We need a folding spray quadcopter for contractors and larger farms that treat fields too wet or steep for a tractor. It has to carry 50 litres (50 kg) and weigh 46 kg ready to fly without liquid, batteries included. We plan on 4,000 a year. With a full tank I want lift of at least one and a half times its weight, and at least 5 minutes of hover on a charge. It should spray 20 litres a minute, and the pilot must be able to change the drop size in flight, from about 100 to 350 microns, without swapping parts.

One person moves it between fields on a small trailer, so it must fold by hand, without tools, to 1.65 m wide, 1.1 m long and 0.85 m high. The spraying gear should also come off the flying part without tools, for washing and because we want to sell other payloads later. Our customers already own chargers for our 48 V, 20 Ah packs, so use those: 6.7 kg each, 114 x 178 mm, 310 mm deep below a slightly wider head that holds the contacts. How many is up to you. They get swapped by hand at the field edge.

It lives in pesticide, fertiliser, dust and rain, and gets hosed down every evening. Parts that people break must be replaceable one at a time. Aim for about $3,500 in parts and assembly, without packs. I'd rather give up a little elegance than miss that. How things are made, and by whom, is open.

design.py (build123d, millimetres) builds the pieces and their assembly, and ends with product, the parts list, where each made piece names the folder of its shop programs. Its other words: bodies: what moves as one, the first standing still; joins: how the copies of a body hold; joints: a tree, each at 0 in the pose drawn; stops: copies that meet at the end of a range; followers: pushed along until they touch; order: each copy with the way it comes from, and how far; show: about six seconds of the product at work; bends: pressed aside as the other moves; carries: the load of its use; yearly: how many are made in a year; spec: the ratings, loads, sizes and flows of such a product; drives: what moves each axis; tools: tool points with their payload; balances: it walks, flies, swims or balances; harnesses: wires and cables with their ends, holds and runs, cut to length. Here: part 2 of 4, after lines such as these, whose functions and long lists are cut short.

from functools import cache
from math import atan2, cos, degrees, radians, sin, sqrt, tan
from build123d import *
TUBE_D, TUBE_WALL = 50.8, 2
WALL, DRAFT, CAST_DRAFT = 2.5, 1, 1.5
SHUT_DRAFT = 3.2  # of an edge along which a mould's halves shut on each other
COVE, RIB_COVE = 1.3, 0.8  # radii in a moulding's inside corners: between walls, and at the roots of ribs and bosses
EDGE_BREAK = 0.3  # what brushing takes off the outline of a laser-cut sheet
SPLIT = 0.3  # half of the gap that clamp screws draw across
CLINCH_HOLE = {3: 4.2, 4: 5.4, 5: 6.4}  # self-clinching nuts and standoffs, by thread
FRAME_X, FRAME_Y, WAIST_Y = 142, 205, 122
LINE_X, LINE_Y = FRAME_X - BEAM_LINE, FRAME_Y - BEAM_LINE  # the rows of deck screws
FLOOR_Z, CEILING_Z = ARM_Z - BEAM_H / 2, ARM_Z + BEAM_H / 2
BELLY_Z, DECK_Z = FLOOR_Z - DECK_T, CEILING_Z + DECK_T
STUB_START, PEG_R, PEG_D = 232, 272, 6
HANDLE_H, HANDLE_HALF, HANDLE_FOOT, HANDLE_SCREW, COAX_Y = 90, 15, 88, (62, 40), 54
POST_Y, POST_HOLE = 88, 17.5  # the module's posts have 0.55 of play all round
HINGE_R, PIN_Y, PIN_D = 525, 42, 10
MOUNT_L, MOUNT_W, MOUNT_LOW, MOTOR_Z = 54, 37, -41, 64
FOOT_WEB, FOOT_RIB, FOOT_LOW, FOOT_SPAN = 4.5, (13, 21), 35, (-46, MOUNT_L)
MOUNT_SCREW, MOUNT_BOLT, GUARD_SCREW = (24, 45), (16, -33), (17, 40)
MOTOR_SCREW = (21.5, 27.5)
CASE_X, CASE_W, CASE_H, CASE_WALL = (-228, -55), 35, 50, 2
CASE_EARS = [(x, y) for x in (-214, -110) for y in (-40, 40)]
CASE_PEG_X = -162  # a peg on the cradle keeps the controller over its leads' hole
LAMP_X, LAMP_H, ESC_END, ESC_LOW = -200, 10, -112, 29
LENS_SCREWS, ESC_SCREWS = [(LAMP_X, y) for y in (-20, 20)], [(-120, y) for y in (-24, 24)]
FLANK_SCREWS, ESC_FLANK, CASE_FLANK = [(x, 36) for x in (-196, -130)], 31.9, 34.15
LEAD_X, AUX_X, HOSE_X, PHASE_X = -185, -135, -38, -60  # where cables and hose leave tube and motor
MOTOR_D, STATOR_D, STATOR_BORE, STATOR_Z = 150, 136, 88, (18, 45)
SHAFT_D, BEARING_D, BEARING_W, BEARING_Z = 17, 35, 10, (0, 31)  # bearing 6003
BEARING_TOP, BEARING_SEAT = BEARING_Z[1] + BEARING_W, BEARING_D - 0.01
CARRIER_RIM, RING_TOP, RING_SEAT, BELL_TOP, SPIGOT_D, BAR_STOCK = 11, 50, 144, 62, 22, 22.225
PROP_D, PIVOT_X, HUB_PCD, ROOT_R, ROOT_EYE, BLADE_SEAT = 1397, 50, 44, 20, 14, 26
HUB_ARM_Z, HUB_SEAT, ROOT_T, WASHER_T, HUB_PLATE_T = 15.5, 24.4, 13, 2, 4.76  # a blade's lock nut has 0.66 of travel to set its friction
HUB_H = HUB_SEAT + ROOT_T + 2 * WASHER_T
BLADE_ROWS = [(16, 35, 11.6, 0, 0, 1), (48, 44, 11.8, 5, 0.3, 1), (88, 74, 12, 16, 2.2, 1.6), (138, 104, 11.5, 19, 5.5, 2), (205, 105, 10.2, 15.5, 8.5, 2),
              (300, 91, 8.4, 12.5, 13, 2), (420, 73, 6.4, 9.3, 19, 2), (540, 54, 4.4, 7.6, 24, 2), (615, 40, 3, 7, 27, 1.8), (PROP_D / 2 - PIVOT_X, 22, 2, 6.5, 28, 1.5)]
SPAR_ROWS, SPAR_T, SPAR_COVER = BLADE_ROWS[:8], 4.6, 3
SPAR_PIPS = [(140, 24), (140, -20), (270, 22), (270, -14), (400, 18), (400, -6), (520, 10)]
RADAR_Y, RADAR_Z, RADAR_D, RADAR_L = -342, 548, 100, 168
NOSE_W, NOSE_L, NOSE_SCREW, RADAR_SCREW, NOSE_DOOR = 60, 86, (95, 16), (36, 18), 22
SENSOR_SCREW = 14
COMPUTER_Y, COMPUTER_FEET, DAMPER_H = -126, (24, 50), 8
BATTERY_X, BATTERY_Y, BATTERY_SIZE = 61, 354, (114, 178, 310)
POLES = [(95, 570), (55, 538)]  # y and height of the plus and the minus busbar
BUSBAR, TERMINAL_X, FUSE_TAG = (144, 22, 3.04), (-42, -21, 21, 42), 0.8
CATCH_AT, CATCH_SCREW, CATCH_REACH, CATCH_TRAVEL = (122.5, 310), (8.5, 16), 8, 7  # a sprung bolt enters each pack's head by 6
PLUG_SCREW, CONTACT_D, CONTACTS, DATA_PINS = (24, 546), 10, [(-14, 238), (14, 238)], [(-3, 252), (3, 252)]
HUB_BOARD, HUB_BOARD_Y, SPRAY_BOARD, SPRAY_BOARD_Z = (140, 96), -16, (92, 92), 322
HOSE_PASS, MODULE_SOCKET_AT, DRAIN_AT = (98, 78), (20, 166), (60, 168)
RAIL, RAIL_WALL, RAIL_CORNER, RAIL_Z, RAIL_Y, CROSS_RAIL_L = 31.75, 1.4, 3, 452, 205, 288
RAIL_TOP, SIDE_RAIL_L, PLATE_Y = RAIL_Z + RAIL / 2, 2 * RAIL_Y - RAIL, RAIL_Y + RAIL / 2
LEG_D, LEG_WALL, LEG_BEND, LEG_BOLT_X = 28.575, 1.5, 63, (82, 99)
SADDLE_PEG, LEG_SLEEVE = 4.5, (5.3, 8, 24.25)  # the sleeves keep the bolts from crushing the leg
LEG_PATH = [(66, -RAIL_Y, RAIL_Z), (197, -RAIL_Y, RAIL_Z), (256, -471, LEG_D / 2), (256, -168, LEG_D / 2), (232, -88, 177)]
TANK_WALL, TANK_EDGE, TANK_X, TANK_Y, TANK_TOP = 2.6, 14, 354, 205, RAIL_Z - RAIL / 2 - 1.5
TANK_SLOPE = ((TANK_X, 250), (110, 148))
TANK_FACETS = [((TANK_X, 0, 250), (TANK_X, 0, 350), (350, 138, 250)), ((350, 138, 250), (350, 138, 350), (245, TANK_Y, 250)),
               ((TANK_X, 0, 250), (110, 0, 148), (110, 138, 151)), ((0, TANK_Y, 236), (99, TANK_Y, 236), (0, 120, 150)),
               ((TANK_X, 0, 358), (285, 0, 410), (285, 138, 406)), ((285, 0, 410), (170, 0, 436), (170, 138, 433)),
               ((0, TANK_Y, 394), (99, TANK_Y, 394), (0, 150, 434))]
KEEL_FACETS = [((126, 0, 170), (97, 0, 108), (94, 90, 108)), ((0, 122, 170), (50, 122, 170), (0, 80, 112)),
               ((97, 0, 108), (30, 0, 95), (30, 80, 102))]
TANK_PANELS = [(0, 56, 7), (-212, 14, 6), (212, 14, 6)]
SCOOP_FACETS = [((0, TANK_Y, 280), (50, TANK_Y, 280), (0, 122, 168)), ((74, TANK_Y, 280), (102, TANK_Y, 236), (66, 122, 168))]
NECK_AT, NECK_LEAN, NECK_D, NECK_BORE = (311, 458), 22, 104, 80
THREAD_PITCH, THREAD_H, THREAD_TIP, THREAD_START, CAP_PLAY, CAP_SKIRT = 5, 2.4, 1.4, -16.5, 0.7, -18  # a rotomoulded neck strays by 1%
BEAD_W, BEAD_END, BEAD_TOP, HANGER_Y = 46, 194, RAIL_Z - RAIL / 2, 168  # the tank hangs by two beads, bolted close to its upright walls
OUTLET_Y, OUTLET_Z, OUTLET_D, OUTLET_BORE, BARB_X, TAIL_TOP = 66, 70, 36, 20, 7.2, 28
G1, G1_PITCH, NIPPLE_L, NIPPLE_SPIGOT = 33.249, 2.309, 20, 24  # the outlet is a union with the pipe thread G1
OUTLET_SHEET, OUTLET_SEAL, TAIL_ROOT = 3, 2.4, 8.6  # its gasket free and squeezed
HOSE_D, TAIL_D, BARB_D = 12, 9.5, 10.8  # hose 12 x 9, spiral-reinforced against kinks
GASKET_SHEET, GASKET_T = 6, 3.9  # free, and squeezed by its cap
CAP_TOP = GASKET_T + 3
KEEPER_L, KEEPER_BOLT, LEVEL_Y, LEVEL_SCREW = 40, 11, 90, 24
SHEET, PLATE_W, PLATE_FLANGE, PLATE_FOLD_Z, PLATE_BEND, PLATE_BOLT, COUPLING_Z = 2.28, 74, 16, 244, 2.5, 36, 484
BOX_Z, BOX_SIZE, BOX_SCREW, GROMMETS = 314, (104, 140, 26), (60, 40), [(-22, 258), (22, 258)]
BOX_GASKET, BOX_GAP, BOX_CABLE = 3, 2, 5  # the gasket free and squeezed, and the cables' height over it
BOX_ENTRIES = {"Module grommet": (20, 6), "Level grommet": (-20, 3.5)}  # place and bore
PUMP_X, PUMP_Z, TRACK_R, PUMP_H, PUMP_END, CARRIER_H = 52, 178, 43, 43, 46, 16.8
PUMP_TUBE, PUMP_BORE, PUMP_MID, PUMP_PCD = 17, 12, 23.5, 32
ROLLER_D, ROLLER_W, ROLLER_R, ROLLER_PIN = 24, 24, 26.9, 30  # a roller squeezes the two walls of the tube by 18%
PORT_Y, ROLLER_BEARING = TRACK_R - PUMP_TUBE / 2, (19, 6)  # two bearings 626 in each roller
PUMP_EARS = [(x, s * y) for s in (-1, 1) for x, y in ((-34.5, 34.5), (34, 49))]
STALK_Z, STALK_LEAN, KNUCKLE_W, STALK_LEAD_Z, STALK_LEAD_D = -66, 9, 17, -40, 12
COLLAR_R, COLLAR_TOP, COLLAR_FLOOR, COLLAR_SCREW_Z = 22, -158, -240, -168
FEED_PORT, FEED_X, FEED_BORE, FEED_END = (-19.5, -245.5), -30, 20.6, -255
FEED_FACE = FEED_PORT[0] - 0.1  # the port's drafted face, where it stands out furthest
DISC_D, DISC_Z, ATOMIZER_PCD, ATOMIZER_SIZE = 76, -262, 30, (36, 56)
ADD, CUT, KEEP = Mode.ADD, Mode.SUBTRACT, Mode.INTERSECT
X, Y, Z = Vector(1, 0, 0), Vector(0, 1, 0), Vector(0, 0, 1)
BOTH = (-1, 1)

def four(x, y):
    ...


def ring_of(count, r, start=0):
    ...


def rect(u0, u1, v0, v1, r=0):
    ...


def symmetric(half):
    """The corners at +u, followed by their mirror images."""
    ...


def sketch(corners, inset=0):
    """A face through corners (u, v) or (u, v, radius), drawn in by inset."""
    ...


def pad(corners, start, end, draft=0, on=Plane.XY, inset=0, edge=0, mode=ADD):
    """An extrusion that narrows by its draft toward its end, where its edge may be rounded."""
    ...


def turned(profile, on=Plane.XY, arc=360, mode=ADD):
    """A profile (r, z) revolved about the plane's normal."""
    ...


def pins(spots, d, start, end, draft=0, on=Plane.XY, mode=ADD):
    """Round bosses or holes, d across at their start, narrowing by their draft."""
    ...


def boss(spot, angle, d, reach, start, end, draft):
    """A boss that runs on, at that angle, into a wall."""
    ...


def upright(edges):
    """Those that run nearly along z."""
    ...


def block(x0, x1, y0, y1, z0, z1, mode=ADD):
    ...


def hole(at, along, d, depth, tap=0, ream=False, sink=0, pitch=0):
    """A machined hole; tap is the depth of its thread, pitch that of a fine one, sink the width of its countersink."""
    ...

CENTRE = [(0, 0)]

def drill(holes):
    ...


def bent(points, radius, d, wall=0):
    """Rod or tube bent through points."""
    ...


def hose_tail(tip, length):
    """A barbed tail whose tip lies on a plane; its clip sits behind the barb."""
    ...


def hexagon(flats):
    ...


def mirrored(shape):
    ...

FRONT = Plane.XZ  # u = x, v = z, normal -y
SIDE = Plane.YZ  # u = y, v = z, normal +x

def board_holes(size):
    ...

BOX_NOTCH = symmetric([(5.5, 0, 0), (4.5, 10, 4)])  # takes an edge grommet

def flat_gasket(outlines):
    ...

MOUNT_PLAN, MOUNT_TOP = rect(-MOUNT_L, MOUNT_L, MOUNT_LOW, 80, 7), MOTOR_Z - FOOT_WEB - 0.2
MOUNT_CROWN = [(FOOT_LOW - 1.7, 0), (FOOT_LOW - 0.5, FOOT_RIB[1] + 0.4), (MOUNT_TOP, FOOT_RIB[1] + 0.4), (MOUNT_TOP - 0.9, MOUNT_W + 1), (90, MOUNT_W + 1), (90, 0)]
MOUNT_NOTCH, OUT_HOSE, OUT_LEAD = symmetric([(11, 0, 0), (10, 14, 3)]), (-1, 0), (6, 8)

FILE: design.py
def make_mount_half():
    """y is up and z outward from the arm's middle plane. A pair is screwed to the motor foot and bolted together under the tube."""
    upper, lower = four(*MOUNT_SCREW)[2:], four(*MOUNT_BOLT)[2:]
    with BuildPart() as p:
        pad(MOUNT_PLAN, SPLIT, MOUNT_W, CAST_DRAFT, edge=2.5)
        pad(rect(3.5 - MOUNT_L, MOUNT_L - 3.5, MOUNT_LOW + 2, 78, 4), SPLIT, MOUNT_W - 2, CAST_DRAFT, edge=1, mode=CUT)
        pins(upper, 13.5, MOUNT_W - 1, FOOT_RIB[1], 2.4)
        for spot in lower:
            boss(spot, -90, 12.5, 6.7, MOUNT_W - 1.5, SPLIT, 0.8)
        pad(MOUNT_CROWN, -60, 60, on=SIDE, mode=CUT)
        pins(CENTRE, TUBE_D, -60, 60, on=SIDE, mode=CUT)
        pins(CENTRE, PEG_D + 0.4, MOUNT_W - 1, TUBE_D / 2 - 2.5, CAST_DRAFT)
        for s in BOTH:
            pad([(s * HOSE_X + u, v, r) for u, v, r in MOUNT_NOTCH], 30, 45, on=FRONT, mode=CUT)
        pins(upper, 7.6, MOUNT_W, FOOT_RIB[1], 2, mode=CUT)
        pins(lower, 7.2, 0, MOUNT_W, 1.4, mode=CUT)
    return p.part


def make_hose_grommet():
    """Grips hose and lead where they leave a rear motor mount"""
    plan = MOUNT_NOTCH + [(u, -v, r) for u, v, r in MOUNT_NOTCH[2:0:-1]]
    with BuildPart() as p:
        pad(rect(-12, 12, -15.5, 15.5, 4), 0, -1.5)
        pad(plan, 0, 2.8)
        pins([OUT_HOSE], HOSE_D, -1.5, 2.8, DRAFT, mode=CUT)
        pins([OUT_LEAD], 5.6, -1.5, 2.8, DRAFT, mode=CUT)
    return p.part


FOOT_SECTION = symmetric([(FOOT_RIB[0], MOTOR_Z - FOOT_WEB, 1), (FOOT_RIB[0], FOOT_LOW, 1), (FOOT_RIB[1], FOOT_LOW, 1), (FOOT_RIB[1], MOTOR_Z - FOOT_WEB, 0.5),
                          (MOUNT_W, MOTOR_Z - FOOT_WEB, 0.5), (MOUNT_W, MOTOR_Z, 1)])
FOOT_HOLES = ([hole((0, 0, MOTOR_Z), -Z, 24, 6)] + [hole((x, y, MOTOR_Z), -Z, 6.6, 6) for x, y in four(*MOTOR_SCREW)]
              + [hole((x, y, MOUNT_SCREW[1]), Y * (-y / abs(y)), 6, 13, tap=10.5) for x, y in four(MOUNT_SCREW[0], FOOT_RIB[1])]
              + [hole((MOUNT_L, s * GUARD_SCREW[0], GUARD_SCREW[1]), -X, 4, 14, tap=11) for s in BOTH])


def make_motor_foot():
    with BuildPart() as p:
        pad(FOOT_SECTION, *FOOT_SPAN, on=SIDE)
        drill(FOOT_HOLES)
    return p.part


GUARD_PLAN, GUARD_RECESS, GUARD_PANEL = symmetric([(40, -58, 20), (45, 63.5, 16)]), symmetric([(23, -40, 10), (27, 47.5, 8)]), 16


def guard_body(inset):
    with BuildPart() as p:
        pad(GUARD_PLAN, 0, 60, 3, inset=inset)
        split(bisect_by=Plane((0, 0, 37 - inset), z_dir=(0, -0.09, 1)), keep=Keep.BOTTOM)
        pad(GUARD_RECESS, 50, GUARD_PANEL - inset, 3, inset=-inset, mode=CUT)
        fillet(p.faces().sort_by(Axis.Z)[-1].edges(), 6 - inset)
    return p.part


def make_tip_guard():
    """A hollow loop round a sunk panel; y is up and z outward. Its spigot enters the arm tube."""
    screws, bore = four(*GUARD_SCREW)[2:], TUBE_D - 2 * TUBE_WALL
    with BuildPart() as p:
        add(guard_body(0))
        add(guard_body(2.2), mode=CUT)
        pins(CENTRE, bore + 0.3, GUARD_PANEL - 1, -6, DRAFT)
        pins(CENTRE, bore - 3.6, -6, GUARD_PANEL - 2.2, DRAFT, mode=CUT)
        pins(screws, 9.5, GUARD_PANEL - 1, 0, DRAFT)
        pins(screws, 4.8, 0, GUARD_PANEL, 0.7, mode=CUT)
        for x in (-10, 0, 10):
            pad(rect(x - 1, x + 1, -30, 32, 0.8), GUARD_PANEL, GUARD_PANEL + 1, 5)
    return p.part


CASE_PLAN, LENS_PLAN = rect(*CASE_X, -CASE_W, CASE_W, 8), rect(-23, 23, -29, 29, 16)
PHASE_WINDOW = (rect(PHASE_X - 18, 0, -13, 13, 5), CASE_H + 1, 36, SHUT_DRAFT)
CASE_HOLES = [hole((x, s * CASE_W, z), Y * -s, 4.5, 4) for x, z in FLANK_SCREWS for s in BOTH]


def make_controller_case(machined=True):
    with BuildPart() as p:
        pad(CASE_PLAN, SPLIT, CASE_H, CAST_DRAFT, edge=4)
        for x, y in CASE_EARS:
            pad(rect(x - 9, x + 9, y * 0.7, y * 1.15, 3), SPLIT, 4, 0.7)
        for y in range(-16, 17, 8):
            pad(rect(-172, -82, y - 1.2, y + 1.2, 1), CASE_H, CASE_H + 6, 3)
        pad(CASE_PLAN, SPLIT, CASE_H - CASE_WALL, CAST_DRAFT, inset=CASE_WALL, edge=2, mode=CUT)
        pins(CENTRE, TUBE_D, CASE_X[0] - 1, CASE_X[1] + 1, on=SIDE, mode=CUT)
        pad(*PHASE_WINDOW, mode=CUT)
        pins(CASE_EARS, 5, 4, 0, 4, mode=CUT)
        pins(LENS_SCREWS + ESC_SCREWS, 3.8, CASE_H, CASE_H - 3, 5, mode=CUT)
        pins([(LAMP_X, 0)], 22, CASE_H, CASE_H - 3, 5, mode=CUT)
        drill(CASE_HOLES if machined else [])
    return p.part


def make_controller_cradle():
    r, start, end = TUBE_D / 2, CASE_X[0], CASE_EARS[-1][0] + 14
    (inner, y), (outer, _) = CASE_EARS[1::2]
    flange = [(inner - 9, 1.15 * y, 3), (inner + 9, 1.15 * y, 3), (inner + 9, CASE_W, 2), (outer - 9, CASE_W, 2), (outer - 9, 1.15 * y, 3), (outer + 9, 1.15 * y, 3)]
    with BuildPart() as p:
        turned([(0, start - 0.8), (r + 4, start), (r + 4, start + 3), (r + 2, start + 4.8), (r + 2, end - 4.8), (r + 4, end - 3), (r + 4, end), (0, end + 0.8)],
               SIDE.rotated((90, 0, 0)))
        pins(CASE_EARS, 9.6, 3, -15, DRAFT)
        for x, y in CASE_EARS:
            pad(rect(x - 1.25, x + 1.25, y * 0.5, y), 2, -14, DRAFT)
            fillet(upright(p.edges(Select.NEW)).filter_by(lambda edge: abs(edge.center().Y) > r + 5), COVE)
        block(start - 2, end + 2, -50, 50, -SPLIT, 40, CUT)
        pad(flange + [(u, -v, radius) for u, v, radius in reversed(flange)], -SPLIT, -3, 2)
        fillet(p.edges(Select.NEW).filter_by_position(Axis.Z, -3.1, -2.9), 1)
        pins(CASE_EARS, 3.55, 0, -13, 0.7, mode=CUT)
        pins(CENTRE, TUBE_D, start - 2, end + 2, on=SIDE, mode=CUT)
        pins([(CASE_PEG_X, 0)], PEG_D - 0.05, -r - 1, TUBE_WALL - r, DRAFT)
    return p.part


def make_lamp_lens():
    screws = [(0, y) for _, y in LENS_SCREWS]
    with BuildPart() as p:
        pad(LENS_PLAN, 0, LAMP_H, 3, edge=4)
        pad(LENS_PLAN, 0, LAMP_H - 2, 3, inset=2, edge=2, mode=CUT)
        pins(screws, 7.5, LAMP_H - 1, 0, DRAFT)
        pins(screws, 3.7, 0, LAMP_H, DRAFT, mode=CUT)
    return p.part


# ---------------------------------------------------------------- lift motor and propeller
CARRIER_HOLES = [hole((x, y, 0), Z, 6, 18, tap=15) for x, y in four(*MOTOR_SCREW)]
HUB_SCREWS = ring_of(4, HUB_PCD / 2, 45)
BELL_HOLES = [hole((x, y, BELL_TOP), -Z, 6, 18, tap=15) for x, y in HUB_SCREWS]
PIVOTS = [(s * PIVOT_X, 0) for s in BOTH]


def make_stator_carrier(machined=True):
    """The lip above the bearing bore takes the lift."""
    r, seat, bore, (low, high) = MOTOR_D / 2, STATOR_BORE / 2, BEARING_D / 2, STATOR_Z
    with BuildPart() as p:
        turned([(bore - 0.3, 0), (r - 0.3, 0, 3), (r, CARRIER_RIM), (r - 2, CARRIER_RIM), (r - 2.6, 2.5, 2), (seat + 2.3, 2.5, 1),
                (seat + 1.8, low), (seat + 1, low), (seat + 0.3, high), (seat - 2.2, high), (seat - 3.3, 3.5, 1), (bore + 4.3, 3.5, 1),
                (bore + 3.2, BEARING_TOP + 3), (14.7, BEARING_TOP + 3), (15, BEARING_TOP - 0.4), (bore - 1.3, BEARING_TOP - 0.4)])
        for x, y in four(*MOTOR_SCREW):
            pad(rect(bore + 2, seat - 1.5, -1.8, 1.8), 3, 28, 2, Plane.XY.rotated((0, 0, degrees(atan2(y, x)))))
            boss((x, y), degrees(atan2(y, x)), 12, 8, 3, 12, 2)
        pins(four(*MOTOR_SCREW), 4.4, 0, 10, 3, mode=CUT)
        pins(ring_of(8, -PHASE_X - 2), 20, 0, 3, 5, mode=CUT)
        if machined:
            pins(CENTRE, BEARING_SEAT, 0, BEARING_TOP, mode=CUT)
            pins(CENTRE, BEARING_D + 1, 0, 0.5, 45, mode=CUT)
            turned([(seat, low), (seat + 3, low), (seat + 3, high), (seat - 0.5, high), (seat, high - 0.5)], mode=CUT)
            drill(CARRIER_HOLES)
    return p.part


def make_bell(machined=True):
    r, seat, bore, top = MOTOR_D / 2, RING_SEAT / 2 - 0.03, SHAFT_D / 2, BELL_TOP + 0.5
    with BuildPart() as p:
        turned([(bore - 0.4, BEARING_TOP - 0.5), (11.2, BEARING_TOP - 0.5), (11.5, 45), (13, 46), (13.5, 58.5, 1), (29, 58.5, 1), (33, 55.5, 1), (seat - 2.5, 54.5, 1),
                (seat - 2, RING_TOP - 3), (seat + 0.4, RING_TOP - 3), (seat + 0.6, RING_TOP - 0.5), (r, RING_TOP - 0.5), (r - 0.3, 57, 2), (34, 58.2, 1), (30, top),
                (bore - 1.2, top)])
        pins(HUB_SCREWS, 11.5, 59, 50, 3)
        pins(HUB_SCREWS, 4.4, top, 50, 2.6, mode=CUT)
        for angle in range(0, 360, 45):  # fan ribs
            pad(rect(31, 68, -1.3, 1.3, 1), 56, 60.5, 4, Plane.XY.rotated((0, 0, angle)))
        pins(ring_of(8, 44, 22.5), 15, 59, 54, 5, mode=CUT)
        if machined:
            pins(CENTRE, SHAFT_D, 40, top, mode=CUT)
            pins(CENTRE, 70, BELL_TOP, top, mode=CUT)
            pins(CENTRE, 26, 40, BEARING_TOP, mode=CUT)
            turned(rect(seat, r + 1, 45, RING_TOP), mode=CUT)
            drill(BELL_HOLES)
    return p.part


# The head centres the hub; under it the shaft is pressed into the bell.
SHAFT_PROFILE = [(SHAFT_D / 2 - 0.5, 0.3), (SHAFT_D / 2, 1.3), (SHAFT_D / 2, BEARING_TOP), (SHAFT_D / 2 + 0.02, BEARING_TOP + 1), (SHAFT_D / 2 + 0.02, BELL_TOP),
                 (SPIGOT_D / 2 - 0.02, BELL_TOP), (SPIGOT_D / 2 - 0.02, BELL_TOP + 5)]
SHAFT_HOLE = hole((0, 0, 0.3), Z, 10, 24, tap=21)
SPACER = (SHAFT_D + 0.5, BAR_STOCK, BEARING_Z[1] - BEARING_W)


def make_motor_shaft():
    with BuildPart() as p:
        turned([(0, 0.3), *SHAFT_PROFILE, (0, BELL_TOP + 5)])
        drill([SHAFT_HOLE])
    return p.part


def make_bearing_spacer():
    return ring(*SPACER)


HUB_PLAN = symmetric([(0, -33, 30), (PIVOT_X + 15, -13, 14), (PIVOT_X + 15, 13, 14), (0, 33, 30)])
HUB_PARTING, HUB_HOLLOW, HUB_FLOOR = HUB_ARM_Z + 4, 30, 8


def make_blade_hub(machined=True):
    with BuildPart() as p:
        for end in (HUB_ARM_Z, HUB_SEAT - 1):
            pad(HUB_PLAN, HUB_PARTING, end, 5, edge=1.5)
        turned([(0, 12), (8, 12, 3), (10, -1, 1.5), (27.3, -1, 1), (29, HUB_PARTING), (27.8, HUB_H + 1, 1), (10, HUB_H + 1, 1.5), (8, 28, 3), (0, 28)])
        pins(PIVOTS, 23, HUB_SEAT - 1, HUB_SEAT + 1.1, 20)
        if machined:
            pins(CENTRE, 70, -2, 0, mode=CUT)
            pins(CENTRE, 70, HUB_H, HUB_H + 2, mode=CUT)
            pins(PIVOTS, BLADE_SEAT, HUB_SEAT, HUB_H, mode=CUT)
            pins(CENTRE, HUB_HOLLOW, HUB_FLOOR, HUB_H, mode=CUT)
            for spots, d in ((CENTRE, SPIGOT_D), (HUB_SCREWS, 6.6), (PIVOTS, PIN_D)):
                pins(spots, d, 0, HUB_H, mode=CUT)
    return p.part


HUB_PLATE_HOLES = [hole((x, y, HUB_PLATE_T), -Z, PIN_D, 8, ream=True) for x, y in PIVOTS]
HUB_PLATE_PLAN = symmetric([(0, -37, 32), (PIVOT_X + 15, -13, 14), (PIVOT_X + 15, 13, 14), (0, 37, 32)])


def make_hub_plate():
    with BuildPart() as p:
        pad(HUB_PLATE_PLAN, 0, HUB_PLATE_T)
        pins(HUB_SCREWS, 6.6, 0, HUB_PLATE_T, mode=CUT)
        pins(CENTRE, SPIGOT_D, 0, HUB_PLATE_T, mode=CUT)
        drill(HUB_PLATE_HOLES)
    return p.part


ROOT_PLAN = [(-ROOT_R, -ROOT_R, 19), (32, -ROOT_R, 1), (32, ROOT_R, 1), (-ROOT_R, ROOT_R, 19)]


def blade_point(row, along, lift=0):
    """A point of a blade section: along runs from the leading edge (0) to the trailing edge (1), lift from the lower face (-1) to the upper (1)."""
    span, chord, thick, angle, rise, taper = row
    crest = 1 / (1 + 2 * taper)
    half = (thick / 2 - 0.45 * crest) * sqrt(along / crest) * ((1 - along) / (1 - crest)) ** taper + 0.45 * along
    u, v = chord * (min(0.5, 0.25 + 9 / chord) - along), 0.2 * max(chord - 30, 0) * along * (1 - along) + lift * half
    return Vector(span, u * cos(radians(angle)) - v * sin(radians(angle)), rise + u * sin(radians(angle)) + v * cos(radians(angle)))


def spar_point(row, along, lift=0):
    """The same for the spar, which lies about the blade's mean surface."""
    _, chord, thick, angle, _, taper = row
    start, end = SPAR_COVER / chord, min(1.07 - 0.21 * taper, thick / 12)
    half = (thick / 3 - 0.9) * sqrt(along * (1 - along)) + 0.5 * along ** 0.1  # its nose is blunt, so that it fills
    return blade_point(row, start + (end - start) * along) + Z.rotate(Axis.X, angle) * (lift * half)


def aerofoil(rows, point_of, root_t, inset=0, ruled=False):
    """A loft through the rows, on a flat root."""
    with BuildPart() as p:
        sections = []
        for row in rows:
            points = [point_of(row, (k / 8) ** 2, 1 if k > 0 else -1) for k in range(-8, 9)]
            sections.append(Face(Wire([Edge.make_spline(points, parameters=list(range(17))), Edge.make_line(points[-1], points[0])])))
        loft(sections, ruled=ruled)
        for s in BOTH:
            pad(ROOT_PLAN, 0, s * root_t / 2, 0.6, inset=inset)
        pins(CENTRE, ROOT_EYE, -root_t / 2, root_t / 2, mode=CUT)  # 7 kN at 2,600 rpm: 21 MPa beside the eye
    return p.part


@cache
def blade_body():
    return aerofoil(BLADE_ROWS, blade_point, ROOT_T)


@cache
def spar_body():
    return aerofoil(SPAR_ROWS, spar_point, SPAR_T, SPAR_COVER, ruled=True)


@cache
def make_spar_ccw():
    with BuildPart() as p:
        pins(SPAR_PIPS, 3, -10, 40)
        add(blade_body(), mode=KEEP)
        add(spar_body())
    return p.part


def make_spar_cw():
    return mirrored(make_spar_ccw())


@cache
def make_blade_ccw():
    with BuildPart() as p:
        add(blade_body())
        add(spar_body(), mode=CUT)
        pins(SPAR_PIPS, 3, -10, 40, mode=CUT)
    return p.part


def make_blade_cw():
    return mirrored(make_blade_ccw())


# ---------------------------------------------------------------- atomizer
def make_stalk_cheek():
    """y is up from the stalk's knuckle, z outward from the mount's side. The bolt through its cup squeezes the knuckle."""
    depth, up = KNUCKLE_W - MOUNT_W, MOUNT_BOLT[1] - STALK_Z
    with BuildPart() as p:
        pad(symmetric([(24, -24, 23), (25, up + 8, 7)]), 0, 3, 2)
        pins(CENTRE, 42, 0, depth, 6)
        fillet(p.edges(Select.LAST).filter_by(GeomType.CIRCLE), COVE)
        pins(CENTRE, 36.6, 3, depth + 3, 6, mode=CUT)
        fillet(p.edges(Select.LAST).filter_by(GeomType.CIRCLE), COVE)
        pins(CENTRE, 6.6, depth, 0, mode=CUT)
        pins(four(MOUNT_BOLT[0], up)[2:], 5.5, 0, 3, mode=CUT)
    return p.part


STALK_END, STALK_SPIGOT = COLLAR_TOP - 18, COLLAR_R - 2.7


def stalk_body(inset):
    end, spigot = STALK_END - inset, STALK_SPIGOT
    shank = [(16, -8), (16, -70, 40), (13.5, -108, 60), (17, -138, 40)]
    foot = [(spigot, COLLAR_TOP + 6), (spigot, end)] if inset else [(COLLAR_R - 1, COLLAR_TOP + 0.2), (spigot, COLLAR_TOP), (spigot, end + 0.5)]
    with BuildPart() as p:
        turned([(0, -8), *[(c[0] - inset, *c[1:]) for c in shank + foot], (0, end)])
        turned([(0, -1), (23 - inset, -1), (22.5 - inset, KNUCKLE_W - inset, 3.2 - inset), (0, KNUCKLE_W - inset)], FRONT)
    return p.part


def make_stalk_half():
    with BuildPart() as p:
        add(stalk_body(0))
        add(stalk_body(WALL), mode=CUT)
        pins(CENTRE, 13, KNUCKLE_W - 1, 0, DRAFT, FRONT)
        pins([(0, COLLAR_SCREW_Z)], 7, 18, 11, DRAFT, FRONT)
        block(-30, 30, 0, 30, -220, 30, CUT)
        pins(CENTRE, 6.9, 0, KNUCKLE_W, 0.6, FRONT, CUT)
        pins([(0, COLLAR_SCREW_Z)], 2.4, 10, 20, on=FRONT, mode=CUT)
        pins([(0, STALK_LEAD_Z)], STALK_LEAD_D, -20, 20, on=SIDE, mode=CUT)
    return p.part


# Windows let the downwash cool the motor, and the lowest pair drains the collar
COLLAR_WINDOWS = [(COLLAR_FLOOR + 10.5 + 19 * k, 14) for k in range(3)]
COLLAR_HOLES = ([hole((0, s * COLLAR_R, z), Y * -s, d, 5.5) for s in BOTH for z, d in [(COLLAR_SCREW_Z, 3.2), *COLLAR_WINDOWS]]
                + [hole((FEED_FACE, 0, FEED_PORT[1]), X, 10, 15, tap=13, pitch=1)])


def make_feed_collar(machined=True):
    """Holds the atomizer's motor. Under it the liquid enters a chamber round the shaft, which pours it onto the middle of the disc."""
    x, z = FEED_PORT
    with BuildPart() as p:
        turned([(0, COLLAR_FLOOR), (COLLAR_R - 0.9, COLLAR_FLOOR), (COLLAR_R, COLLAR_TOP), (0, COLLAR_TOP)])
        pins(CENTRE, FEED_BORE + 3.6, COLLAR_FLOOR, FEED_END, 0.6)
        with BuildPart():
            pad(rect(FEED_FACE, 0, -9, 9), COLLAR_FLOOR, FEED_END, 0.6)
            pad(symmetric([(7.5, z - 7.5, 7.2), (7.8, COLLAR_FLOOR)]), x - 1, 0, on=SIDE, mode=KEEP)
        pins(CENTRE, 2 * COLLAR_R - 4.5, COLLAR_TOP, COLLAR_FLOOR + 3, 0.6, mode=CUT)
        pins(CENTRE, FEED_BORE + 0.3, FEED_END, COLLAR_FLOOR, 0.6, mode=CUT)
        pins([(0, z)], 8.4, x - 1, -8, DRAFT, SIDE, CUT)
        pins(CENTRE, 11, COLLAR_FLOOR, COLLAR_FLOOR + 3, mode=CUT)
        pins(ring_of(2, ATOMIZER_PCD / 2, 90), 3.4, COLLAR_FLOOR, COLLAR_FLOOR + 3, mode=CUT)
        drill(COLLAR_HOLES if machined else [])
    return p.part


def flatted(d, flat, start, end, draft=0, mode=ADD, twice=False):
    """A shaft or hole with one flat or two, so far from the axis."""
    with BuildPart() as shaft:
        pins(CENTRE, d, start, end, draft)
        pad(rect(-flat if twice else -d, flat, -d, d), start, end, draft, mode=KEEP)
    add(shaft.part, mode=mode)


def make_spray_disc():
    """Twelve vanes bring the liquid up to speed from the hub outward, and the rim's teeth split the film."""
    r, ribs = DISC_D / 2, []
    for start in (11, 33):
        with BuildPart() as rib:
            pad(rect(start, r - 0.5, -0.7, 0.7), 2, 4.5, 3)
        ribs.append(rib.part)
    with BuildPart() as p:
        turned([(0, 0), (r, 0), (r, 2), (6.8, 2), (6.5, 6), (0, 6)])
        add([Rot(0, 0, angle) * ribs[angle % 30 > 0] for angle in range(0, 360, 6)])
        flatted(8.1, 3.05, 0, 6, mode=CUT, twice=True)
    return p.part


# ---------------------------------------------------------------- tank and legs
def faceted(box, facets, inset, radius, quarters=four(1, 1)):
    """A convex body: a box cut by facets and their mirror images, drawn in by inset, then grown by a radius."""
    x, y0, y1, z0, z1 = box
    middle = Vector(0, (y0 + y1) / 2, (z0 + z1) / 2)
    with BuildPart() as p:
        block(inset - x, x - inset, y0 + inset, y1 - inset, z0 + inset, z1 - inset)
        for a, b, c in [[Vector(sx * u, sy * v, w) for u, v, w in facet] for facet in facets for sx, sy in quarters]:
            out = (b - a).cross(c - a).normalized()
            out = out if out.dot(a - middle) > 0 else -out
            split(bisect_by=Plane(a - out * inset, z_dir=out), keep=Keep.BOTTOM)
        offset(amount=radius, kind=Kind.ARC)
    return p.part


NECKS = [Rot(0, 0, a) * Pos(NECK_AT[0], 0, NECK_AT[1]) * Rot(0, NECK_LEAN, 0) for a in (0, 180)]
OUTLET = Pos(0, OUTLET_Y, OUTLET_Z) * Rot(-90, 0, 0)
LEVEL_SCREWS = [(s * LEVEL_SCREW, LEVEL_Y) for s in BOTH]
OUTLET_MOUTH = OUTLET * Pos(0, 0, NIPPLE_L)
HANGERS = four(LINE_X, POST_Y) + four(LINE_X, HANGER_Y)
TANK_HOLES = ([hole((x, y, z), -Z, 9, 5) for spots, z in ((HANGERS, BEAD_TOP), (LEVEL_SCREWS, TANK_TOP)) for x, y in spots]
              + [hole((0, OUTLET_Y, OUTLET_Z), -Y, NIPPLE_SPIGOT, 5)])


def neck_thread(crest, start, turns, mode=ADD):
    """A trapezoidal thread of 30 degrees round the z axis."""
    root = NECK_D / 2 - 0.4
    half = THREAD_TIP / 2 + (crest - root) * tan(radians(15))
    with BuildPart() as turn:
        with BuildLine() as path:
            Helix(THREAD_PITCH, THREAD_PITCH, root)
        sweep(FRONT * sketch([(root, -half), (crest, -THREAD_TIP / 2), (crest, THREAD_TIP / 2), (root, half)]), path.wire(), is_frenet=True)
    for k in range(turns):
        add(Pos(0, 0, start + k * THREAD_PITCH) * turn.part, mode=mode)


@cache
def tank_body(inset):
    with BuildPart() as ridge:
        neck_thread(NECK_D / 2 + THREAD_H, THREAD_START, 2)
    with BuildPart() as p:
        add(faceted((360, -TANK_Y, TANK_Y, 150, TANK_TOP), TANK_FACETS, TANK_EDGE, TANK_EDGE - inset))
        scoop = faceted((170, 60, 300, 100, 330), SCOOP_FACETS, 8, 8 + inset, four(1, 1)[2:])
        add([scoop, Rot(0, 0, 180) * scoop], mode=CUT)
        for (x, half, depth), s in [(panel, s) for panel in TANK_PANELS for s in BOTH]:
            pad([(x + u, s * v, r) for u, v, r in symmetric([(half, TANK_Y - depth, 12), (half + 32, TANK_Y - depth + 16, 0)])], 200, TANK_TOP, inset=-inset, mode=CUT)
        for x in (-LINE_X, LINE_X):
            pad(rect(x - BEAD_W / 2, x + BEAD_W / 2, -BEAD_END, BEAD_END, 14), 370, BEAD_TOP - inset, inset=inset, edge=7 - inset)
            fillet(p.edges(Select.NEW), 1 + inset)
        add(faceted((160, -150, 150, 80, 190), KEEL_FACETS, TANK_EDGE, TANK_EDGE - inset))
        turned([(0, 48 + inset), (24 - 0.6 * inset, 48 + inset, 14 - inset), (62 - 1.1 * inset, 125), (0, 125)])
        for place, d, length in [(n, NECK_D, 125) for n in NECKS] + [(OUTLET, OUTLET_D, OUTLET_Y - 12)]:
            turned([(0, -length), (d / 2 - inset, -length), (d / 2 - inset, -inset, 4.6 - inset), (0, -inset)], Plane(place))
            fillet(p.edges(Select.NEW), 2 + inset)
        for neck in [] if inset else NECKS:
            add(neck * ridge.part)
    return p.part


def make_tank():
    """Holds 62 litres to the brim. It is rotomoulded, as suits two necks, a sump and some thousands a year."""
    with BuildPart() as p:
        add(tank_body(0))
        add(tank_body(TANK_WALL), mode=CUT)
        for neck in NECKS:
            pins(CENTRE, NECK_BORE, 1, -5, on=Plane(neck), mode=CUT)
        drill(TANK_HOLES)
    return p.part


CAP_BORE, CAP_GROOVE = NECK_D / 2 + CAP_PLAY, NECK_D / 2 + CAP_PLAY + THREAD_H
CAP_RELIEF_R = CAP_GROOVE + 0.1
CAP_THREAD_START, CAP_RELIEF = THREAD_START - THREAD_PITCH + 0.14, (-5.8, -0.8)  # the gasket lifts the cap against the thread's lower flank


def make_filler_cap(machined=True):
    """A ribbed screw cap; the neck's mouth is at z = 0. Its thread is cut on the lathe, for want of an unscrewing core"""
    r, rim, grips, (low, high) = CAP_BORE, 61, 24, CAP_RELIEF
    with BuildPart() as groove:
        neck_thread(CAP_GROOVE, CAP_THREAD_START, 4)
        pins(CENTRE, 2 * rim, CAP_RELIEF[1] - 1, 5, mode=CUT)
    with BuildPart() as p:
        turned([(0, GASKET_T), (r, GASKET_T), (r + 0.23, CAP_SKIRT + 2), (r + THREAD_H + 0.1, CAP_SKIRT), (r + 4.1, CAP_SKIRT), (r + 4.35, GASKET_T), (rim, GASKET_T), (rim, CAP_TOP, 1.5), (0, CAP_TOP)])
        if machined:
            turned([(r - 1, high), (CAP_RELIEF_R, high), (CAP_RELIEF_R, low), (r - 1, low - CAP_RELIEF_R + r - 1)], mode=CUT)  # the thread ends on a chamfer
            add(groove.part, mode=CUT)
        for k in range(grips):
            pad(rect(r + 3.5, rim - 0.5, -1.2, 1.2), GASKET_T, -8, DRAFT, Plane.XY.rotated((0, 0, 360 * (k + 0.5) / grips)))
        turned([(22, 0), (24.4, 0), (24, 2), (22.4, 2)], Plane.XY.offset(CAP_TOP))
        pins(CENTRE, 8.1, CAP_TOP, GASKET_T, DRAFT, mode=CUT)  # seat of the vent valve
    return p.part


OUTLET_TAILS = [(s * BARB_X, 0) for s in BOTH]


def make_outlet_cap():
    """Two hose tails on a flange, which the union nut draws onto the gasket without turning the hoses, until it meets the strainer's rim."""
    with BuildPart() as p:
        turned([(0, TAIL_ROOT - WALL), (10.9, TAIL_ROOT - WALL), (11, OUTLET_SEAL), (15, OUTLET_SEAL), (14.9, OUTLET_SEAL + 3), (13.2, OUTLET_SEAL + 3), (13.1, TAIL_ROOT), (0, TAIL_ROOT)])
        for x, y in OUTLET_TAILS:
            hose_tail(Plane((x, y, TAIL_TOP)), TAIL_TOP - TAIL_ROOT)
        pins(OUTLET_TAILS, 7, OUTLET_SEAL, TAIL_TOP, 0.6, mode=CUT)
    return p.part


FILLER_GASKET, OUTLET_GASKET = (85, NECK_D), (23.2, 30)


def make_filler_gasket():
    return ring(*FILLER_GASKET, GASKET_SHEET)


def make_outlet_gasket():
    return ring(*OUTLET_GASKET, OUTLET_SHEET)


CRUSH_SLEEVE = (6.4, 10, RAIL - RAIL_WALL)  # keeps a bolt from crushing the rail


def rail_holes(row, d, way, sleeved=True):
    sizes = [(d, RAIL + 1), (CRUSH_SLEEVE[1] + 0.1, 3)] if sleeved else [(d, RAIL + 1)]
    return [hole(X * x - way * (RAIL / 2), way, *size) for x in row for size in sizes]


LEG_BOLT_ROW = [s * x for s in BOTH for x in LEG_BOLT_X]
CROSS_RAIL_HOLES = rail_holes(LEG_BOLT_ROW, 5.5, Y, sleeved=False) + rail_holes((-PLATE_BOLT, PLATE_BOLT), 5.5, -Y)
SIDE_RAIL_HOLES = rail_holes((-HANGER_Y, -POST_Y, POST_Y, HANGER_Y), 6.6, -Z) + rail_holes((-KEEPER_BOLT, KEEPER_BOLT), 5.5, Y)


def rail(length, holes):
    with BuildPart() as p:
        for inset, mode in ((0, ADD), (RAIL_WALL, CUT)):
            pad(rect(-RAIL / 2, RAIL / 2, -RAIL / 2, RAIL / 2, RAIL_CORNER), -length / 2, length / 2, on=SIDE, inset=inset, mode=mode)
        drill(holes)
    return p.part


def make_cross_rail():
    return rail(CROSS_RAIL_L, CROSS_RAIL_HOLES)


def make_side_rail():
    return rail(SIDE_RAIL_L, SIDE_RAIL_HOLES)


LEG_POINTS = LEG_PATH + [(x, -y, z) for x, y, z in reversed(LEG_PATH)]
SLOPE = atan2(TANK_SLOPE[0][1] - TANK_SLOPE[1][1], TANK_SLOPE[0][0] - TANK_SLOPE[1][0])
SADDLE_AT, SADDLE_UP = Vector(LEG_PATH[-1][0], 0, LEG_PATH[-1][2]), Vector(-sin(SLOPE), 0, cos(SLOPE))
SADDLE_H = (Vector(TANK_SLOPE[0][0], 0, TANK_SLOPE[0][1]) - SADDLE_AT).dot(SADDLE_UP)
LEG_HOLES = ([hole((x, s * (RAIL_Y + LEG_D / 2), RAIL_Z), Y * -s, 5.5, LEG_D + 1) for x in LEG_BOLT_X for s in BOTH]
             + [hole(SADDLE_AT + SADDLE_UP * (LEG_D / 2), -SADDLE_UP, SADDLE_PEG, 4)])


def make_leg():
    with BuildPart() as p:
        bent(LEG_POINTS, LEG_BEND, LEG_D, LEG_WALL)
        drill(LEG_HOLES)
    return p.part


def make_leg_collar():
    """Shuts the end of the cross rail round the leg; it is bedded in sealant."""
    with BuildPart() as p:
        pad(rect(-17.5, 17.5, -17.5, 17.5, 5), 0, 3, 2)
        pins(CENTRE, 34, 3, 7, 4)
        pins(CENTRE, LEG_D - 0.2, 0, 7, DRAFT, mode=CUT)
    return p.part


SADDLE_PLAN = rect(-18, 18, -40, 40, 5)

def make_tank_saddle():
    """Carries the tank's sloping floor on the leg's middle, where its peg keeps it; z runs from the tube's axis toward the tank."""
    (x, y, _), rib = SADDLE_PLAN[2], 0.8
    with BuildPart() as p:
        pad(SADDLE_PLAN, 0, SADDLE_H, DRAFT, edge=WALL + COVE)
        for span in ((WALL - y, -y / 2 - rib), (rib - y / 2, y / 2 - rib), (y / 2 + rib, y - WALL)):
            pad(rect(WALL - x, x - WALL, *span, WALL), 0, SADDLE_H - WALL, DRAFT, edge=COVE, mode=CUT)
        pins(CENTRE, LEG_D, -y - 1, y + 1, on=FRONT, mode=CUT)
        pins(CENTRE, SADDLE_PEG, SADDLE_H - 1, 6, DRAFT)
        fillet(p.edges(Select.NEW), RIB_COVE)
    return p.part


def make_seat_post():
    """The platform rests on its ribs; its spigot takes the shear."""
    h = BELLY_Z - RAIL_TOP
    with BuildPart() as p:
        turned([(3.3, 0), (15, 0), (14.95, 3), (8.9, 3), (8.1, h + 4), (7, h + 9), (5.9, h + 9), (5.4, 3, 0.4), (3.3, 3)])
        for angle in range(45, 360, 90):
            pad(rect(7, 14, -1.4, 1.4, 0.6), 3, h, 0.6, Plane.XY.rotated((0, 0, angle)))
            fillet(upright(p.edges(Select.NEW)), COVE)
        foot = p.faces().filter_by(Plane.XY).group_by(Axis.Z)[1].sort_by(SortBy.AREA)[-1]
        fillet(foot.inner_wires().edges(), RIB_COVE)
    return p.part


# ---------------------------------------------------------------- pumps and their controller
PUMP_SCREWS = ring_of(4, PUMP_PCD / 2, 45)
SPRAY_STANDOFFS = [(x, SPRAY_BOARD_Z + z) for x, z in board_holes(SPRAY_BOARD)]
BOX_SCREWS = [(x, BOX_Z + z) for x, z in four(*BOX_SCREW)]


def pump_plate_flat(half_width):
    """y is the height above the floor, z runs rearward."""
    neck, x = PLATE_W - SHEET - PLATE_BEND - 3, HOSE_PASS[0]
    with BuildPart() as p:
        pad(symmetric([(PUMP_X + 30, PUMP_Z - 30, 12), (PUMP_X + 30, PUMP_Z + 34, 12), (neck, PLATE_FOLD_Z - 12, 3), (neck, PLATE_FOLD_Z, 1.2),
                       (half_width, PLATE_FOLD_Z), (half_width, RAIL_Z), (neck, RAIL_Z, 1.2), (neck, RAIL_Z + 4, 1.2), (x + 14, COUPLING_Z - 12, 8),
                       (x + 14, COUPLING_Z + 14, 8), (x - 24, COUPLING_Z + 14, 8), (PLATE_BOLT, RAIL_TOP, 8)]), 0, SHEET)
        pins([(s * x, COUPLING_Z) for s in BOTH], 16.3, 0, SHEET, mode=CUT)
        pad(rect(-52, 52, 394, 430, 10), 0, SHEET, mode=CUT)
        for spots, d in (([(s * PUMP_X, PUMP_Z) for s in BOTH], 22.3), ([(s * PUMP_X + u, PUMP_Z + v) for s in BOTH for u, v in PUMP_SCREWS], 4.5),
                         ([(s * PLATE_BOLT, RAIL_Z) for s in BOTH], 5.5), (SPRAY_STANDOFFS, CLINCH_HOLE[3]), (BOX_SCREWS, CLINCH_HOLE[4]), (GROMMETS, 14)):
            pins(spots, d, 0, SHEET, mode=CUT)
    return p.part


def make_pump_plate():
    web = PLATE_W - SHEET - PLATE_BEND - 1
    with BuildPart() as p:
        add(pump_plate_flat(web))
        for s in BOTH:
            pad([(s * web, 0), (s * PLATE_W, 0, PLATE_BEND + SHEET), (s * PLATE_W, PLATE_FLANGE), (s * (PLATE_W - SHEET), PLATE_FLANGE),
                 (s * (PLATE_W - SHEET), SHEET, PLATE_BEND), (s * web, SHEET)], -RAIL_Z, -PLATE_FOLD_Z, on=FRONT)
        bottom, *_, top = p.edges().filter_by(Axis.X).group_by(Axis.Y)
        chamfer(bottom + top + p.edges().filter_by(Axis.Y).group_by(Axis.Z)[-1], EDGE_BREAK)  # it runs on round the whole outline
    return p.part


BOX_PLAN = rect(-BOX_SIZE[0] / 2, BOX_SIZE[0] / 2, -BOX_SIZE[1] / 2, BOX_SIZE[1] / 2, 7)
BOX_SEAL = [rect(-BOX_SIZE[0] / 2 - more, BOX_SIZE[0] / 2 + more, -BOX_SIZE[1] / 2 - more, BOX_SIZE[1] / 2 + more, 7 + more) for more in (2, -4)]
BOX_NOTCHES = [[(x + u, v, r) for u, v, r in BOX_NOTCH] for x, _ in BOX_ENTRIES.values()]


def make_cover_gasket():
    return flat_gasket(BOX_SEAL)


def make_board_cover():
    with BuildPart() as p:
        pad(BOX_PLAN, 0, BOX_SIZE[2], DRAFT, edge=4)
        for x, y in four(*BOX_SCREW):
            pad(rect(x * 0.75, x * 1.1, y - 7, y + 7, 4), 0, 3, 2)
        pad(BOX_PLAN, 0, BOX_SIZE[2] - 2, DRAFT, inset=2, edge=2, mode=CUT)
        pins(four(*BOX_SCREW), 9.5, 0, -BOX_GAP, 2)  # feet that limit the gasket's squeeze
        pins(four(*BOX_SCREW), 4.7, 3, -BOX_GAP, DRAFT, mode=CUT)
        for notch in BOX_NOTCHES:
            pad(notch, -BOX_SIZE[1] / 2 - 1, -BOX_SIZE[1] / 2 + 4, on=FRONT, mode=CUT)
    return p.part


PUMP_PLAN = [(PUMP_END, -TRACK_R - 3.2, 5), (PUMP_END, TRACK_R + 3.2, 5), (-TRACK_R - 3.2, TRACK_R + 3.2, TRACK_R + 3), (-TRACK_R - 3.2, -TRACK_R - 3.2, TRACK_R + 3)]
PUMP_SLOTS = [[(s * PORT_Y + u, v, r) for u, v, r in symmetric([(5.8, PUMP_MID - 6, 5.9), (7.2, PUMP_H, 0)])] for s in BOTH]


def make_pump_housing():
    with BuildPart() as p:
        pad(PUMP_PLAN, PUMP_H, 0, 0.6, edge=3 + COVE)
        pins(PUMP_EARS, 8.5, PUMP_H, PUMP_H - 12, DRAFT)
        pad(PUMP_PLAN, PUMP_H, 3, 0.6, inset=3, edge=COVE, mode=CUT)
        for slot in PUMP_SLOTS:  # the tube's fittings slot in here
            pad(slot, PUMP_END - 4, PUMP_END + 1, on=SIDE, mode=CUT)
        pins(PUMP_EARS, 2.95, PUMP_H, PUMP_H - 12, 0.7, mode=CUT)
        pins(PUMP_SCREWS, 4.5, 0, 3, mode=CUT)
        pins(CENTRE, 22.2, 0, 3, mode=CUT)
    return p.part


def make_pump_cover():
    with BuildPart() as p:
        pad(PUMP_PLAN, 0, WALL, 2)
        pins(PUMP_EARS, 10, 0, WALL, 2)
        turned([(5, 0), (5.2, -2), (7.3, -2), (7.5, 0)])
        for s in BOTH:
            pad(rect(PUMP_END - 2.8, PUMP_END - 0.4, s * PORT_Y - 6.5, s * PORT_Y + 6.5), 0, PUMP_MID + 6 - PUMP_H, DRAFT)
        pins(PUMP_EARS, 3.8, 0, WALL, mode=CUT)
    return p.part


def make_roller_carrier():
    """Two of them, hub to hub, hold three rollers on the motor's D shaft; the pins are captive in blind holes."""
    web = ROLLER_W / 2 + 0.5
    with BuildPart() as p:
        pins(CENTRE, 34, web, CARRIER_H)
        for angle in (0, 120, 240):
            pad(rect(0, ROLLER_R + 7, -7, 7, 6.5), web, CARRIER_H, on=Plane.XY.rotated((0, 0, angle)))
        pins(CENTRE, 14.5, web, 0, DRAFT)
        pins(ring_of(3, ROLLER_R), 9.5, web, ROLLER_W / 2 + 0.05)  # lands for the bearings' inner rings
        pins(ring_of(3, ROLLER_R), 5.96, ROLLER_W / 2, ROLLER_PIN / 2 + 0.2, mode=CUT)
        for end in (0, CARRIER_H):
            flatted(8.06, 3.03, end, CARRIER_H / 2, 0.6, CUT)
    return p.part


def make_pump_roller():
    r, end, seat, floor = ROLLER_D / 2, ROLLER_W / 2, ROLLER_BEARING[0] / 2 - 0.04, ROLLER_W / 2 - ROLLER_BEARING[1]
    half = [(seat - 0.9, floor), (seat, floor), (seat, end - 0.5), (seat + 0.4, end), (r - 0.12, end)]
    with BuildPart() as p:
        turned([(seat - 1, 0), *half, (r, 0), *[(u, -v) for u, v in reversed(half)]])
    return p.part


# ---------------------------------------------------------------- bought parts
@cache
def ring(bore, d, h):
    with BuildPart() as p:
        turned(rect(bore / 2, d / 2, 0, h))
    return p.part


@cache
def fastener(name):
    """A standard screw, nut or dowel by its name."""
    kind, size = name.split()[:2]
    d, length = ([float(v) for v in size.lstrip("M").split("x")] + [0])[:2]
    r, tip = d / 2, [(0, -length), (0.38 * d, -length), (d / 2, 0.12 * d - length), (d / 2, 0)]
    with BuildPart() as p:
        if kind == "ISO4762":
            head, key = {3: (5.5, 2.5), 4: (7, 3), 5: (8.5, 4), 6: (10, 5), 10: (16, 8)}[d]
            turned([*tip, (head / 2, 0), (head / 2, d, d / 10), (0, d)])
            pad(hexagon(key), 0.45 * d, d, mode=CUT)
        elif kind == "ISO7380":
            head, key = {3: (5.7, 2), 4: (7.6, 2.5), 5: (9.5, 3), 6: (10.5, 4)}[d]
            turned([*tip, (head / 2, 0), (head / 2, 0.1 * d), (0.36 * head, 0.42 * d, r), (0.24 * head, 0.55 * d), (0, 0.55 * d)])
            pad(hexagon(key), 0.2 * d, d, mode=CUT)
        elif kind == "ISO10642":
            turned([*tip[:-1], (r, -0.62 * d), (1.12 * d, 0), (0, 0)])
            pad(hexagon(0.6 * d), -0.4 * d, 0, mode=CUT)
        elif kind == "ISO7379":  # 10 mm shoulder, M8 thread
            turned([(0, -length - 13), (4, -length - 13), (4, -length), (r - 0.02, -length), (r - 0.02, 0), (8, 0), (8, 7, 0.8), (0, 7)])
            pad(hexagon(5), 3, 7, mode=CUT)
        elif kind == "ISO4026":
            turned([*tip, (0, 0)])
            pad(hexagon(r), -r, 0, mode=CUT)
        elif kind == "TAPPING":
            turned([(0, -length), (0.1 * d, -length), (r, 0.8 * d - length), (r, 0), (0.95 * d, 0), (0.95 * d, 0.83 * d, 0.4 * d), (0, 0.83 * d)])
            for u, v in ((r, 0.4), (0.4, r)):
                block(-u, u, -v, v, 0.4 * d, d, CUT)
        elif kind == "ISO7040":
            flats, h, top = {4: (7, 3.2, 5), 5: (8, 4.7, 6.2), 6: (10, 5.2, 7), 8: (13, 6.8, 9.2)}[d]
            pad(hexagon(flats), 0, h)
            pins(CENTRE, 0.94 * flats, h, top, 20)
            pins(CENTRE, d, 0, top, mode=CUT)
        elif kind == "CLINCH":
            shank, (body, h) = CLINCH_HOLE[d], {3: (6.3, 1.5), 4: (7.9, 2), 5: (8.7, 2)}[d]
            turned([(r, -0.9), (shank / 2, -0.9), (shank / 2, 0), (body / 2, 0), (body / 2, h), (r, h)])
        else:
            pins(CENTRE, d, 0, length)
    return p.part


def make_hinge_bush():
    with BuildPart() as p:
        turned([(5.02, -11), (6.02, -11), (6.02, 0), (9, 0), (9, 1), (5.02, 1)])
    return p.part


def make_stator():
    low, high = STATOR_Z
    with BuildPart() as p:
        turned(rect(STATOR_BORE / 2 + 0.03, STATOR_D / 2, low, high))
        with Locations((0, 0, (low + high) / 2)):
            with PolarLocations(STATOR_D / 2, 36, 5):
                Box(6, 2, high - low, mode=CUT)
        turned(rect(50, 64.5, low - 6, high + 6, 4))
    return p.part


def make_magnet_ring():
    low, high = STATOR_Z
    with BuildPart() as p:
        turned(rect(RING_SEAT / 2, MOTOR_D / 2, 12.5, RING_TOP))
        with Locations((0, 0, (low + high) / 2)):
            with PolarLocations(STATOR_D / 2 + 2.6, 42):
                Box(4, 8, high - low)
    return p.part


def make_speed_controller():
    top = CASE_H - CASE_WALL
    with BuildPart() as p:
        pad(rect(-220, ESC_END, -29, 29, 5), ESC_LOW, top)
        pins([(LAMP_X, 0)], 16, top, top + 4)
        for x in (-212, -120):  # feet that stand on the arm
            block(x - 4, x + 4, -15, 15, 20, ESC_LOW)
        pins(CENTRE, TUBE_D, -220, ESC_END, on=SIDE, mode=CUT)
        pins(LENS_SCREWS + ESC_SCREWS, 3, top, top - 8, mode=CUT)
        pins(FLANK_SCREWS, 8, -ESC_FLANK, ESC_FLANK, on=FRONT)
        for s in BOTH:
            pins(FLANK_SCREWS, 4, s * ESC_FLANK, s * (ESC_FLANK - 8), on=FRONT, mode=CUT)
    return p.part


def make_radar():
    r, half, back = RADAR_D / 2, RADAR_L / 2, -FRAME_Y - NOSE_L - RADAR_Y
    with BuildPart() as p:
        turned([(0, -half), (r, -half, 6), (r, half, 6), (0, half)], SIDE)
        for x in (18 - half, 34 - half):
            turned(rect(r - 0.8, r + 1, x, x + 1.5), SIDE, mode=CUT)
        for s in BOTH:
            pins(CENTRE, 70, s * half, s * (half - 1.5), 30, SIDE, CUT)
        pad(rect(-50, 50, -28, 28, 6), 0, -back, on=FRONT)
        pins(four(*RADAR_SCREW), 4, -back, 10 - back, on=FRONT, mode=CUT)
    return p.part


def sensor_case(width, depth, height):
    pad(rect(-width / 2, width / 2, -depth / 2, depth / 2, 5), 0, -height, edge=3)
    pins([(s * SENSOR_SCREW, 0) for s in BOTH], 3, 0, -8, mode=CUT)


def make_terrain_radar():
    with BuildPart() as p:
        sensor_case(48, 52, 58)
        turned([(0, -58), (7, -58), (10, -68), (9, -68), (6, -59), (0, -59)], Plane((0, -8, 0)))  # horn
    return p.part


def make_front_camera():
    with BuildPart() as p:
        sensor_case(50, 24, 62)
        pins([(0, -36)], 16, 12, 17, 8, FRONT)
        for s in BOTH:  # lamps
            pad(rect(s * 11, s * 20, -46, -26, 2), 12, 14, on=FRONT)
        for x in range(-14, 15, 4):  # fins
            block(x - 0.8, x + 0.8, -8, 8, -65, -62)
    return p.part


def make_down_camera():
    with BuildPart() as p:
        sensor_case(38, 24, 62)
        pins(CENTRE, 16, -62, -68, 8)
    return p.part


def make_flight_computer():
    with BuildPart() as p:
        pad(rect(-31, 31, -56, 56, 6), 0, 2.5)
        pad(rect(-31, 31, -43, 43, 5), 2.5, 26, edge=2)
        for x in range(-24, 25, 8):
            block(x - 1, x + 1, -36, 36, 26, 29)
        pins(four(*COMPUTER_FEET), 3.4, 0, 2.5, mode=CUT)
    return p.part


def make_damper():
    with BuildPart() as p:
        turned([(0, -5), (1.5, -5), (1.5, 0), (5, 0), (5, DAMPER_H), (1.5, DAMPER_H), (1.5, 3), (0, 3)])
    return p.part


def make_satellite_antenna():
    with BuildPart() as p:
        pad(rect(-26, 26, 70, 86, 2), 2.2 - HANDLE_HALF, HANDLE_HALF - 2.2)
    return p.part


def make_radio_whip():
    with BuildPart() as p:
        turned([(0, -5), (2.5, -5), (2.5, 0), (9, 0), (9, 8), (7.5, 10), (6.5, 62, 4), (0, 62)])
    return p.part


def make_battery():
    """z = 0 is the shoulder that rests on the frame. The head reaches forward over the socket, and has a pocket for the catch in each side."""
    w, d, h = BATTERY_SIZE[0] / 2, BATTERY_SIZE[1] / 2, BATTERY_SIZE[2]
    with BuildPart() as p:
        pad(rect(-w, w, -d, d, 12), 0, -h, edge=8)
        for x, y in four(w - 14, d - 14):  # bumpers
            pad(rect(x - 14, x + 14, y - 14, y + 14, 6), 36 - h, -h - 2, edge=4)
        for y in (-60, 60):  # guide ribs
            pad(symmetric([(w - 1, -110), (w + 2, -90), (w + 2, 0)]), y - 4, y + 4, on=FRONT)
        pad(rect(-w - 3, w + 3, -d - 46, d + 5, 12), 0, 16, 10, edge=4)
        pad(rect(-32, 32, -d - 44, -d + 2, 5), 0, -15)
        for start, end, taper in ((-15, -32, 0), (-32, -35, 30)):
            pins([(x, y - BATTERY_Y) for x, y in CONTACTS], CONTACT_D, start, end, taper)
        pins([(x, y - BATTERY_Y) for x, y in DATA_PINS], 2, -15, -24)
        pad(symmetric([(44, 15), (30, 38, 6)]), -12, 12, on=FRONT)
        pad(symmetric([(30, 16), (23, 29, 3)]), -12, 12, on=FRONT, mode=CUT)
        for s in BOTH:
            pad(rect(s * (w - 4), s * (w + 4), CATCH_AT[1] - BATTERY_Y - 9, CATCH_AT[1] - BATTERY_Y + 9), 2, 10.5, mode=CUT)
        pins([(x, z) for x in (-27, -9, 9, 27) for z in range(-255, -130, 20)], 8, -d, 2 - d, on=FRONT, mode=CUT)
    return p.part


def make_battery_socket():
    """Its two insulated poles reach through the rear beam to the busbars."""
    face = FRAME_Y + 4
    with BuildPart() as p:
        pad(rect(-32, 32, face, face + 52, 4), 520, CEILING_Z - 15)
        for spots, d in ((CONTACTS, CONTACT_D), (DATA_PINS, 2)):
            pins(spots, d, CEILING_Z - 15, CEILING_Z - 37, mode=CUT)
            pins(spots, d + 2, CEILING_Z - 15, CEILING_Z - 17, 30, mode=CUT)
        for y, z in POLES:
            pad(rect(-8, 8, z - 16, z, 2), -face, 12 - y, on=FRONT)
            pins([(0, y)], 6, z, z - 12, mode=CUT)
        pins([(s * PLUG_SCREW[0], PLUG_SCREW[1]) for s in BOTH], 5, -face, -face - 12, on=FRONT, mode=CUT)
    return p.part


def make_battery_catch():
    with BuildPart() as p:
        pad(rect(0, 18, -22, 22, 4), 0, 4)
        pad(rect(0, 26, -10.5, 10.5, 2), 0, 12, edge=1.5)
        block(0, 14, -8, 8, 2, 10, CUT)
        pins([(0, 6)], 5, 14, 26, on=SIDE, mode=CUT)
        pins(four(*CATCH_SCREW)[1:3], 4.5, 0, 4, mode=CUT)
    return p.part


def make_catch_bolt():
    """A pack on its way down pushes it back by its ramp; the knob draws it."""
    with BuildPart() as p:
        pad([(-CATCH_REACH, 2.1), (14 - CATCH_TRAVEL, 2.1), (14 - CATCH_TRAVEL, 9.9), (-1, 9.9), (-CATCH_REACH, 2.9)], -7.9, 7.9, on=FRONT)
        turned([(0, 0), (2.4, 0), (2.4, 26), (4, 26), (4, 33), (8, 35), (8, 38, 1), (0, 38)], Plane((0, 0, 6), z_dir=X))
    return p.part


def make_feed_fuse():
    (rear, _), (front, _) = POLES
    with BuildPart() as p:
        pad(rect(-6.35, 6.35, front - 8, rear + 8, 2), 0, FUSE_TAG)
        pins([(0, 9)], 17.5, -front - 8, 8 - rear, on=FRONT)
        pins([(0, front), (0, rear)], 5.5, 0, FUSE_TAG, mode=CUT)
    return p.part


FUSE_POST_H = POLES[0][1] - POLES[1][1]


def make_fuse_post():
    """Its stud is the hub's terminal on the minus bar, and its head carries the fuse's far tag."""
    with BuildPart() as p:
        pad(hexagon(13), 0, FUSE_POST_H)
        pins(CENTRE, 5, 0, -8)
        pins(CENTRE, 5, FUSE_POST_H, FUSE_POST_H - 9, mode=CUT)
    return p.part


MODULE_MOUTH = (0, 32, -18)


def make_module_socket():
    """An angled socket, whose plug stands at the module's rear edge between the hose couplings."""
    _, reach, drop = MODULE_MOUTH
    with BuildPart() as p:
        pad(hexagon(20), -4, 0)
        pins(CENTRE, 16, drop - 9, 12)
        pins([(0, drop)], 15, 0, -reach, on=FRONT)
    return p.part


def make_panel_nut():
    with BuildPart() as p:
        pad(hexagon(20), 0, 4)
        pins(CENTRE, 16, 0, 4, mode=CUT)
    return p.part


COUPLING_TIP = Plane((0, 28, -19), z_dir=Y)


def make_hose_coupling():
    """A panel elbow, whose mouth takes the arm hose's plug."""
    with BuildPart() as p:
        pad(hexagon(20), -4, 0)
        pins(CENTRE, 16, -27, 10)
        hose_tail(COUPLING_TIP, 28)
        turned([(0, -23), (3.75, -23), (3.75, -5), (5, -5), (5, 1), (5.6, 1), (5.6, 6), (5, 6), (5, 10), (0, 10)], mode=CUT)
        pins(CENTRE, 7, 0, -28, on=COUPLING_TIP, mode=CUT)
    return p.part


def make_hose_plug():
    with BuildPart() as p:
        turned([(0, -4), (4.5, -4), (4.97, -3), (4.97, 2), (5.5, 5), (5.5, 6), (4.97, 6), (4.97, 10), (8.5, 10), (8.5, 18, 1), (0, 18)])
        hose_tail(Plane.XY.offset(34), 16)
        pins(CENTRE, 7, -4, 34, mode=CUT)
    return p.part
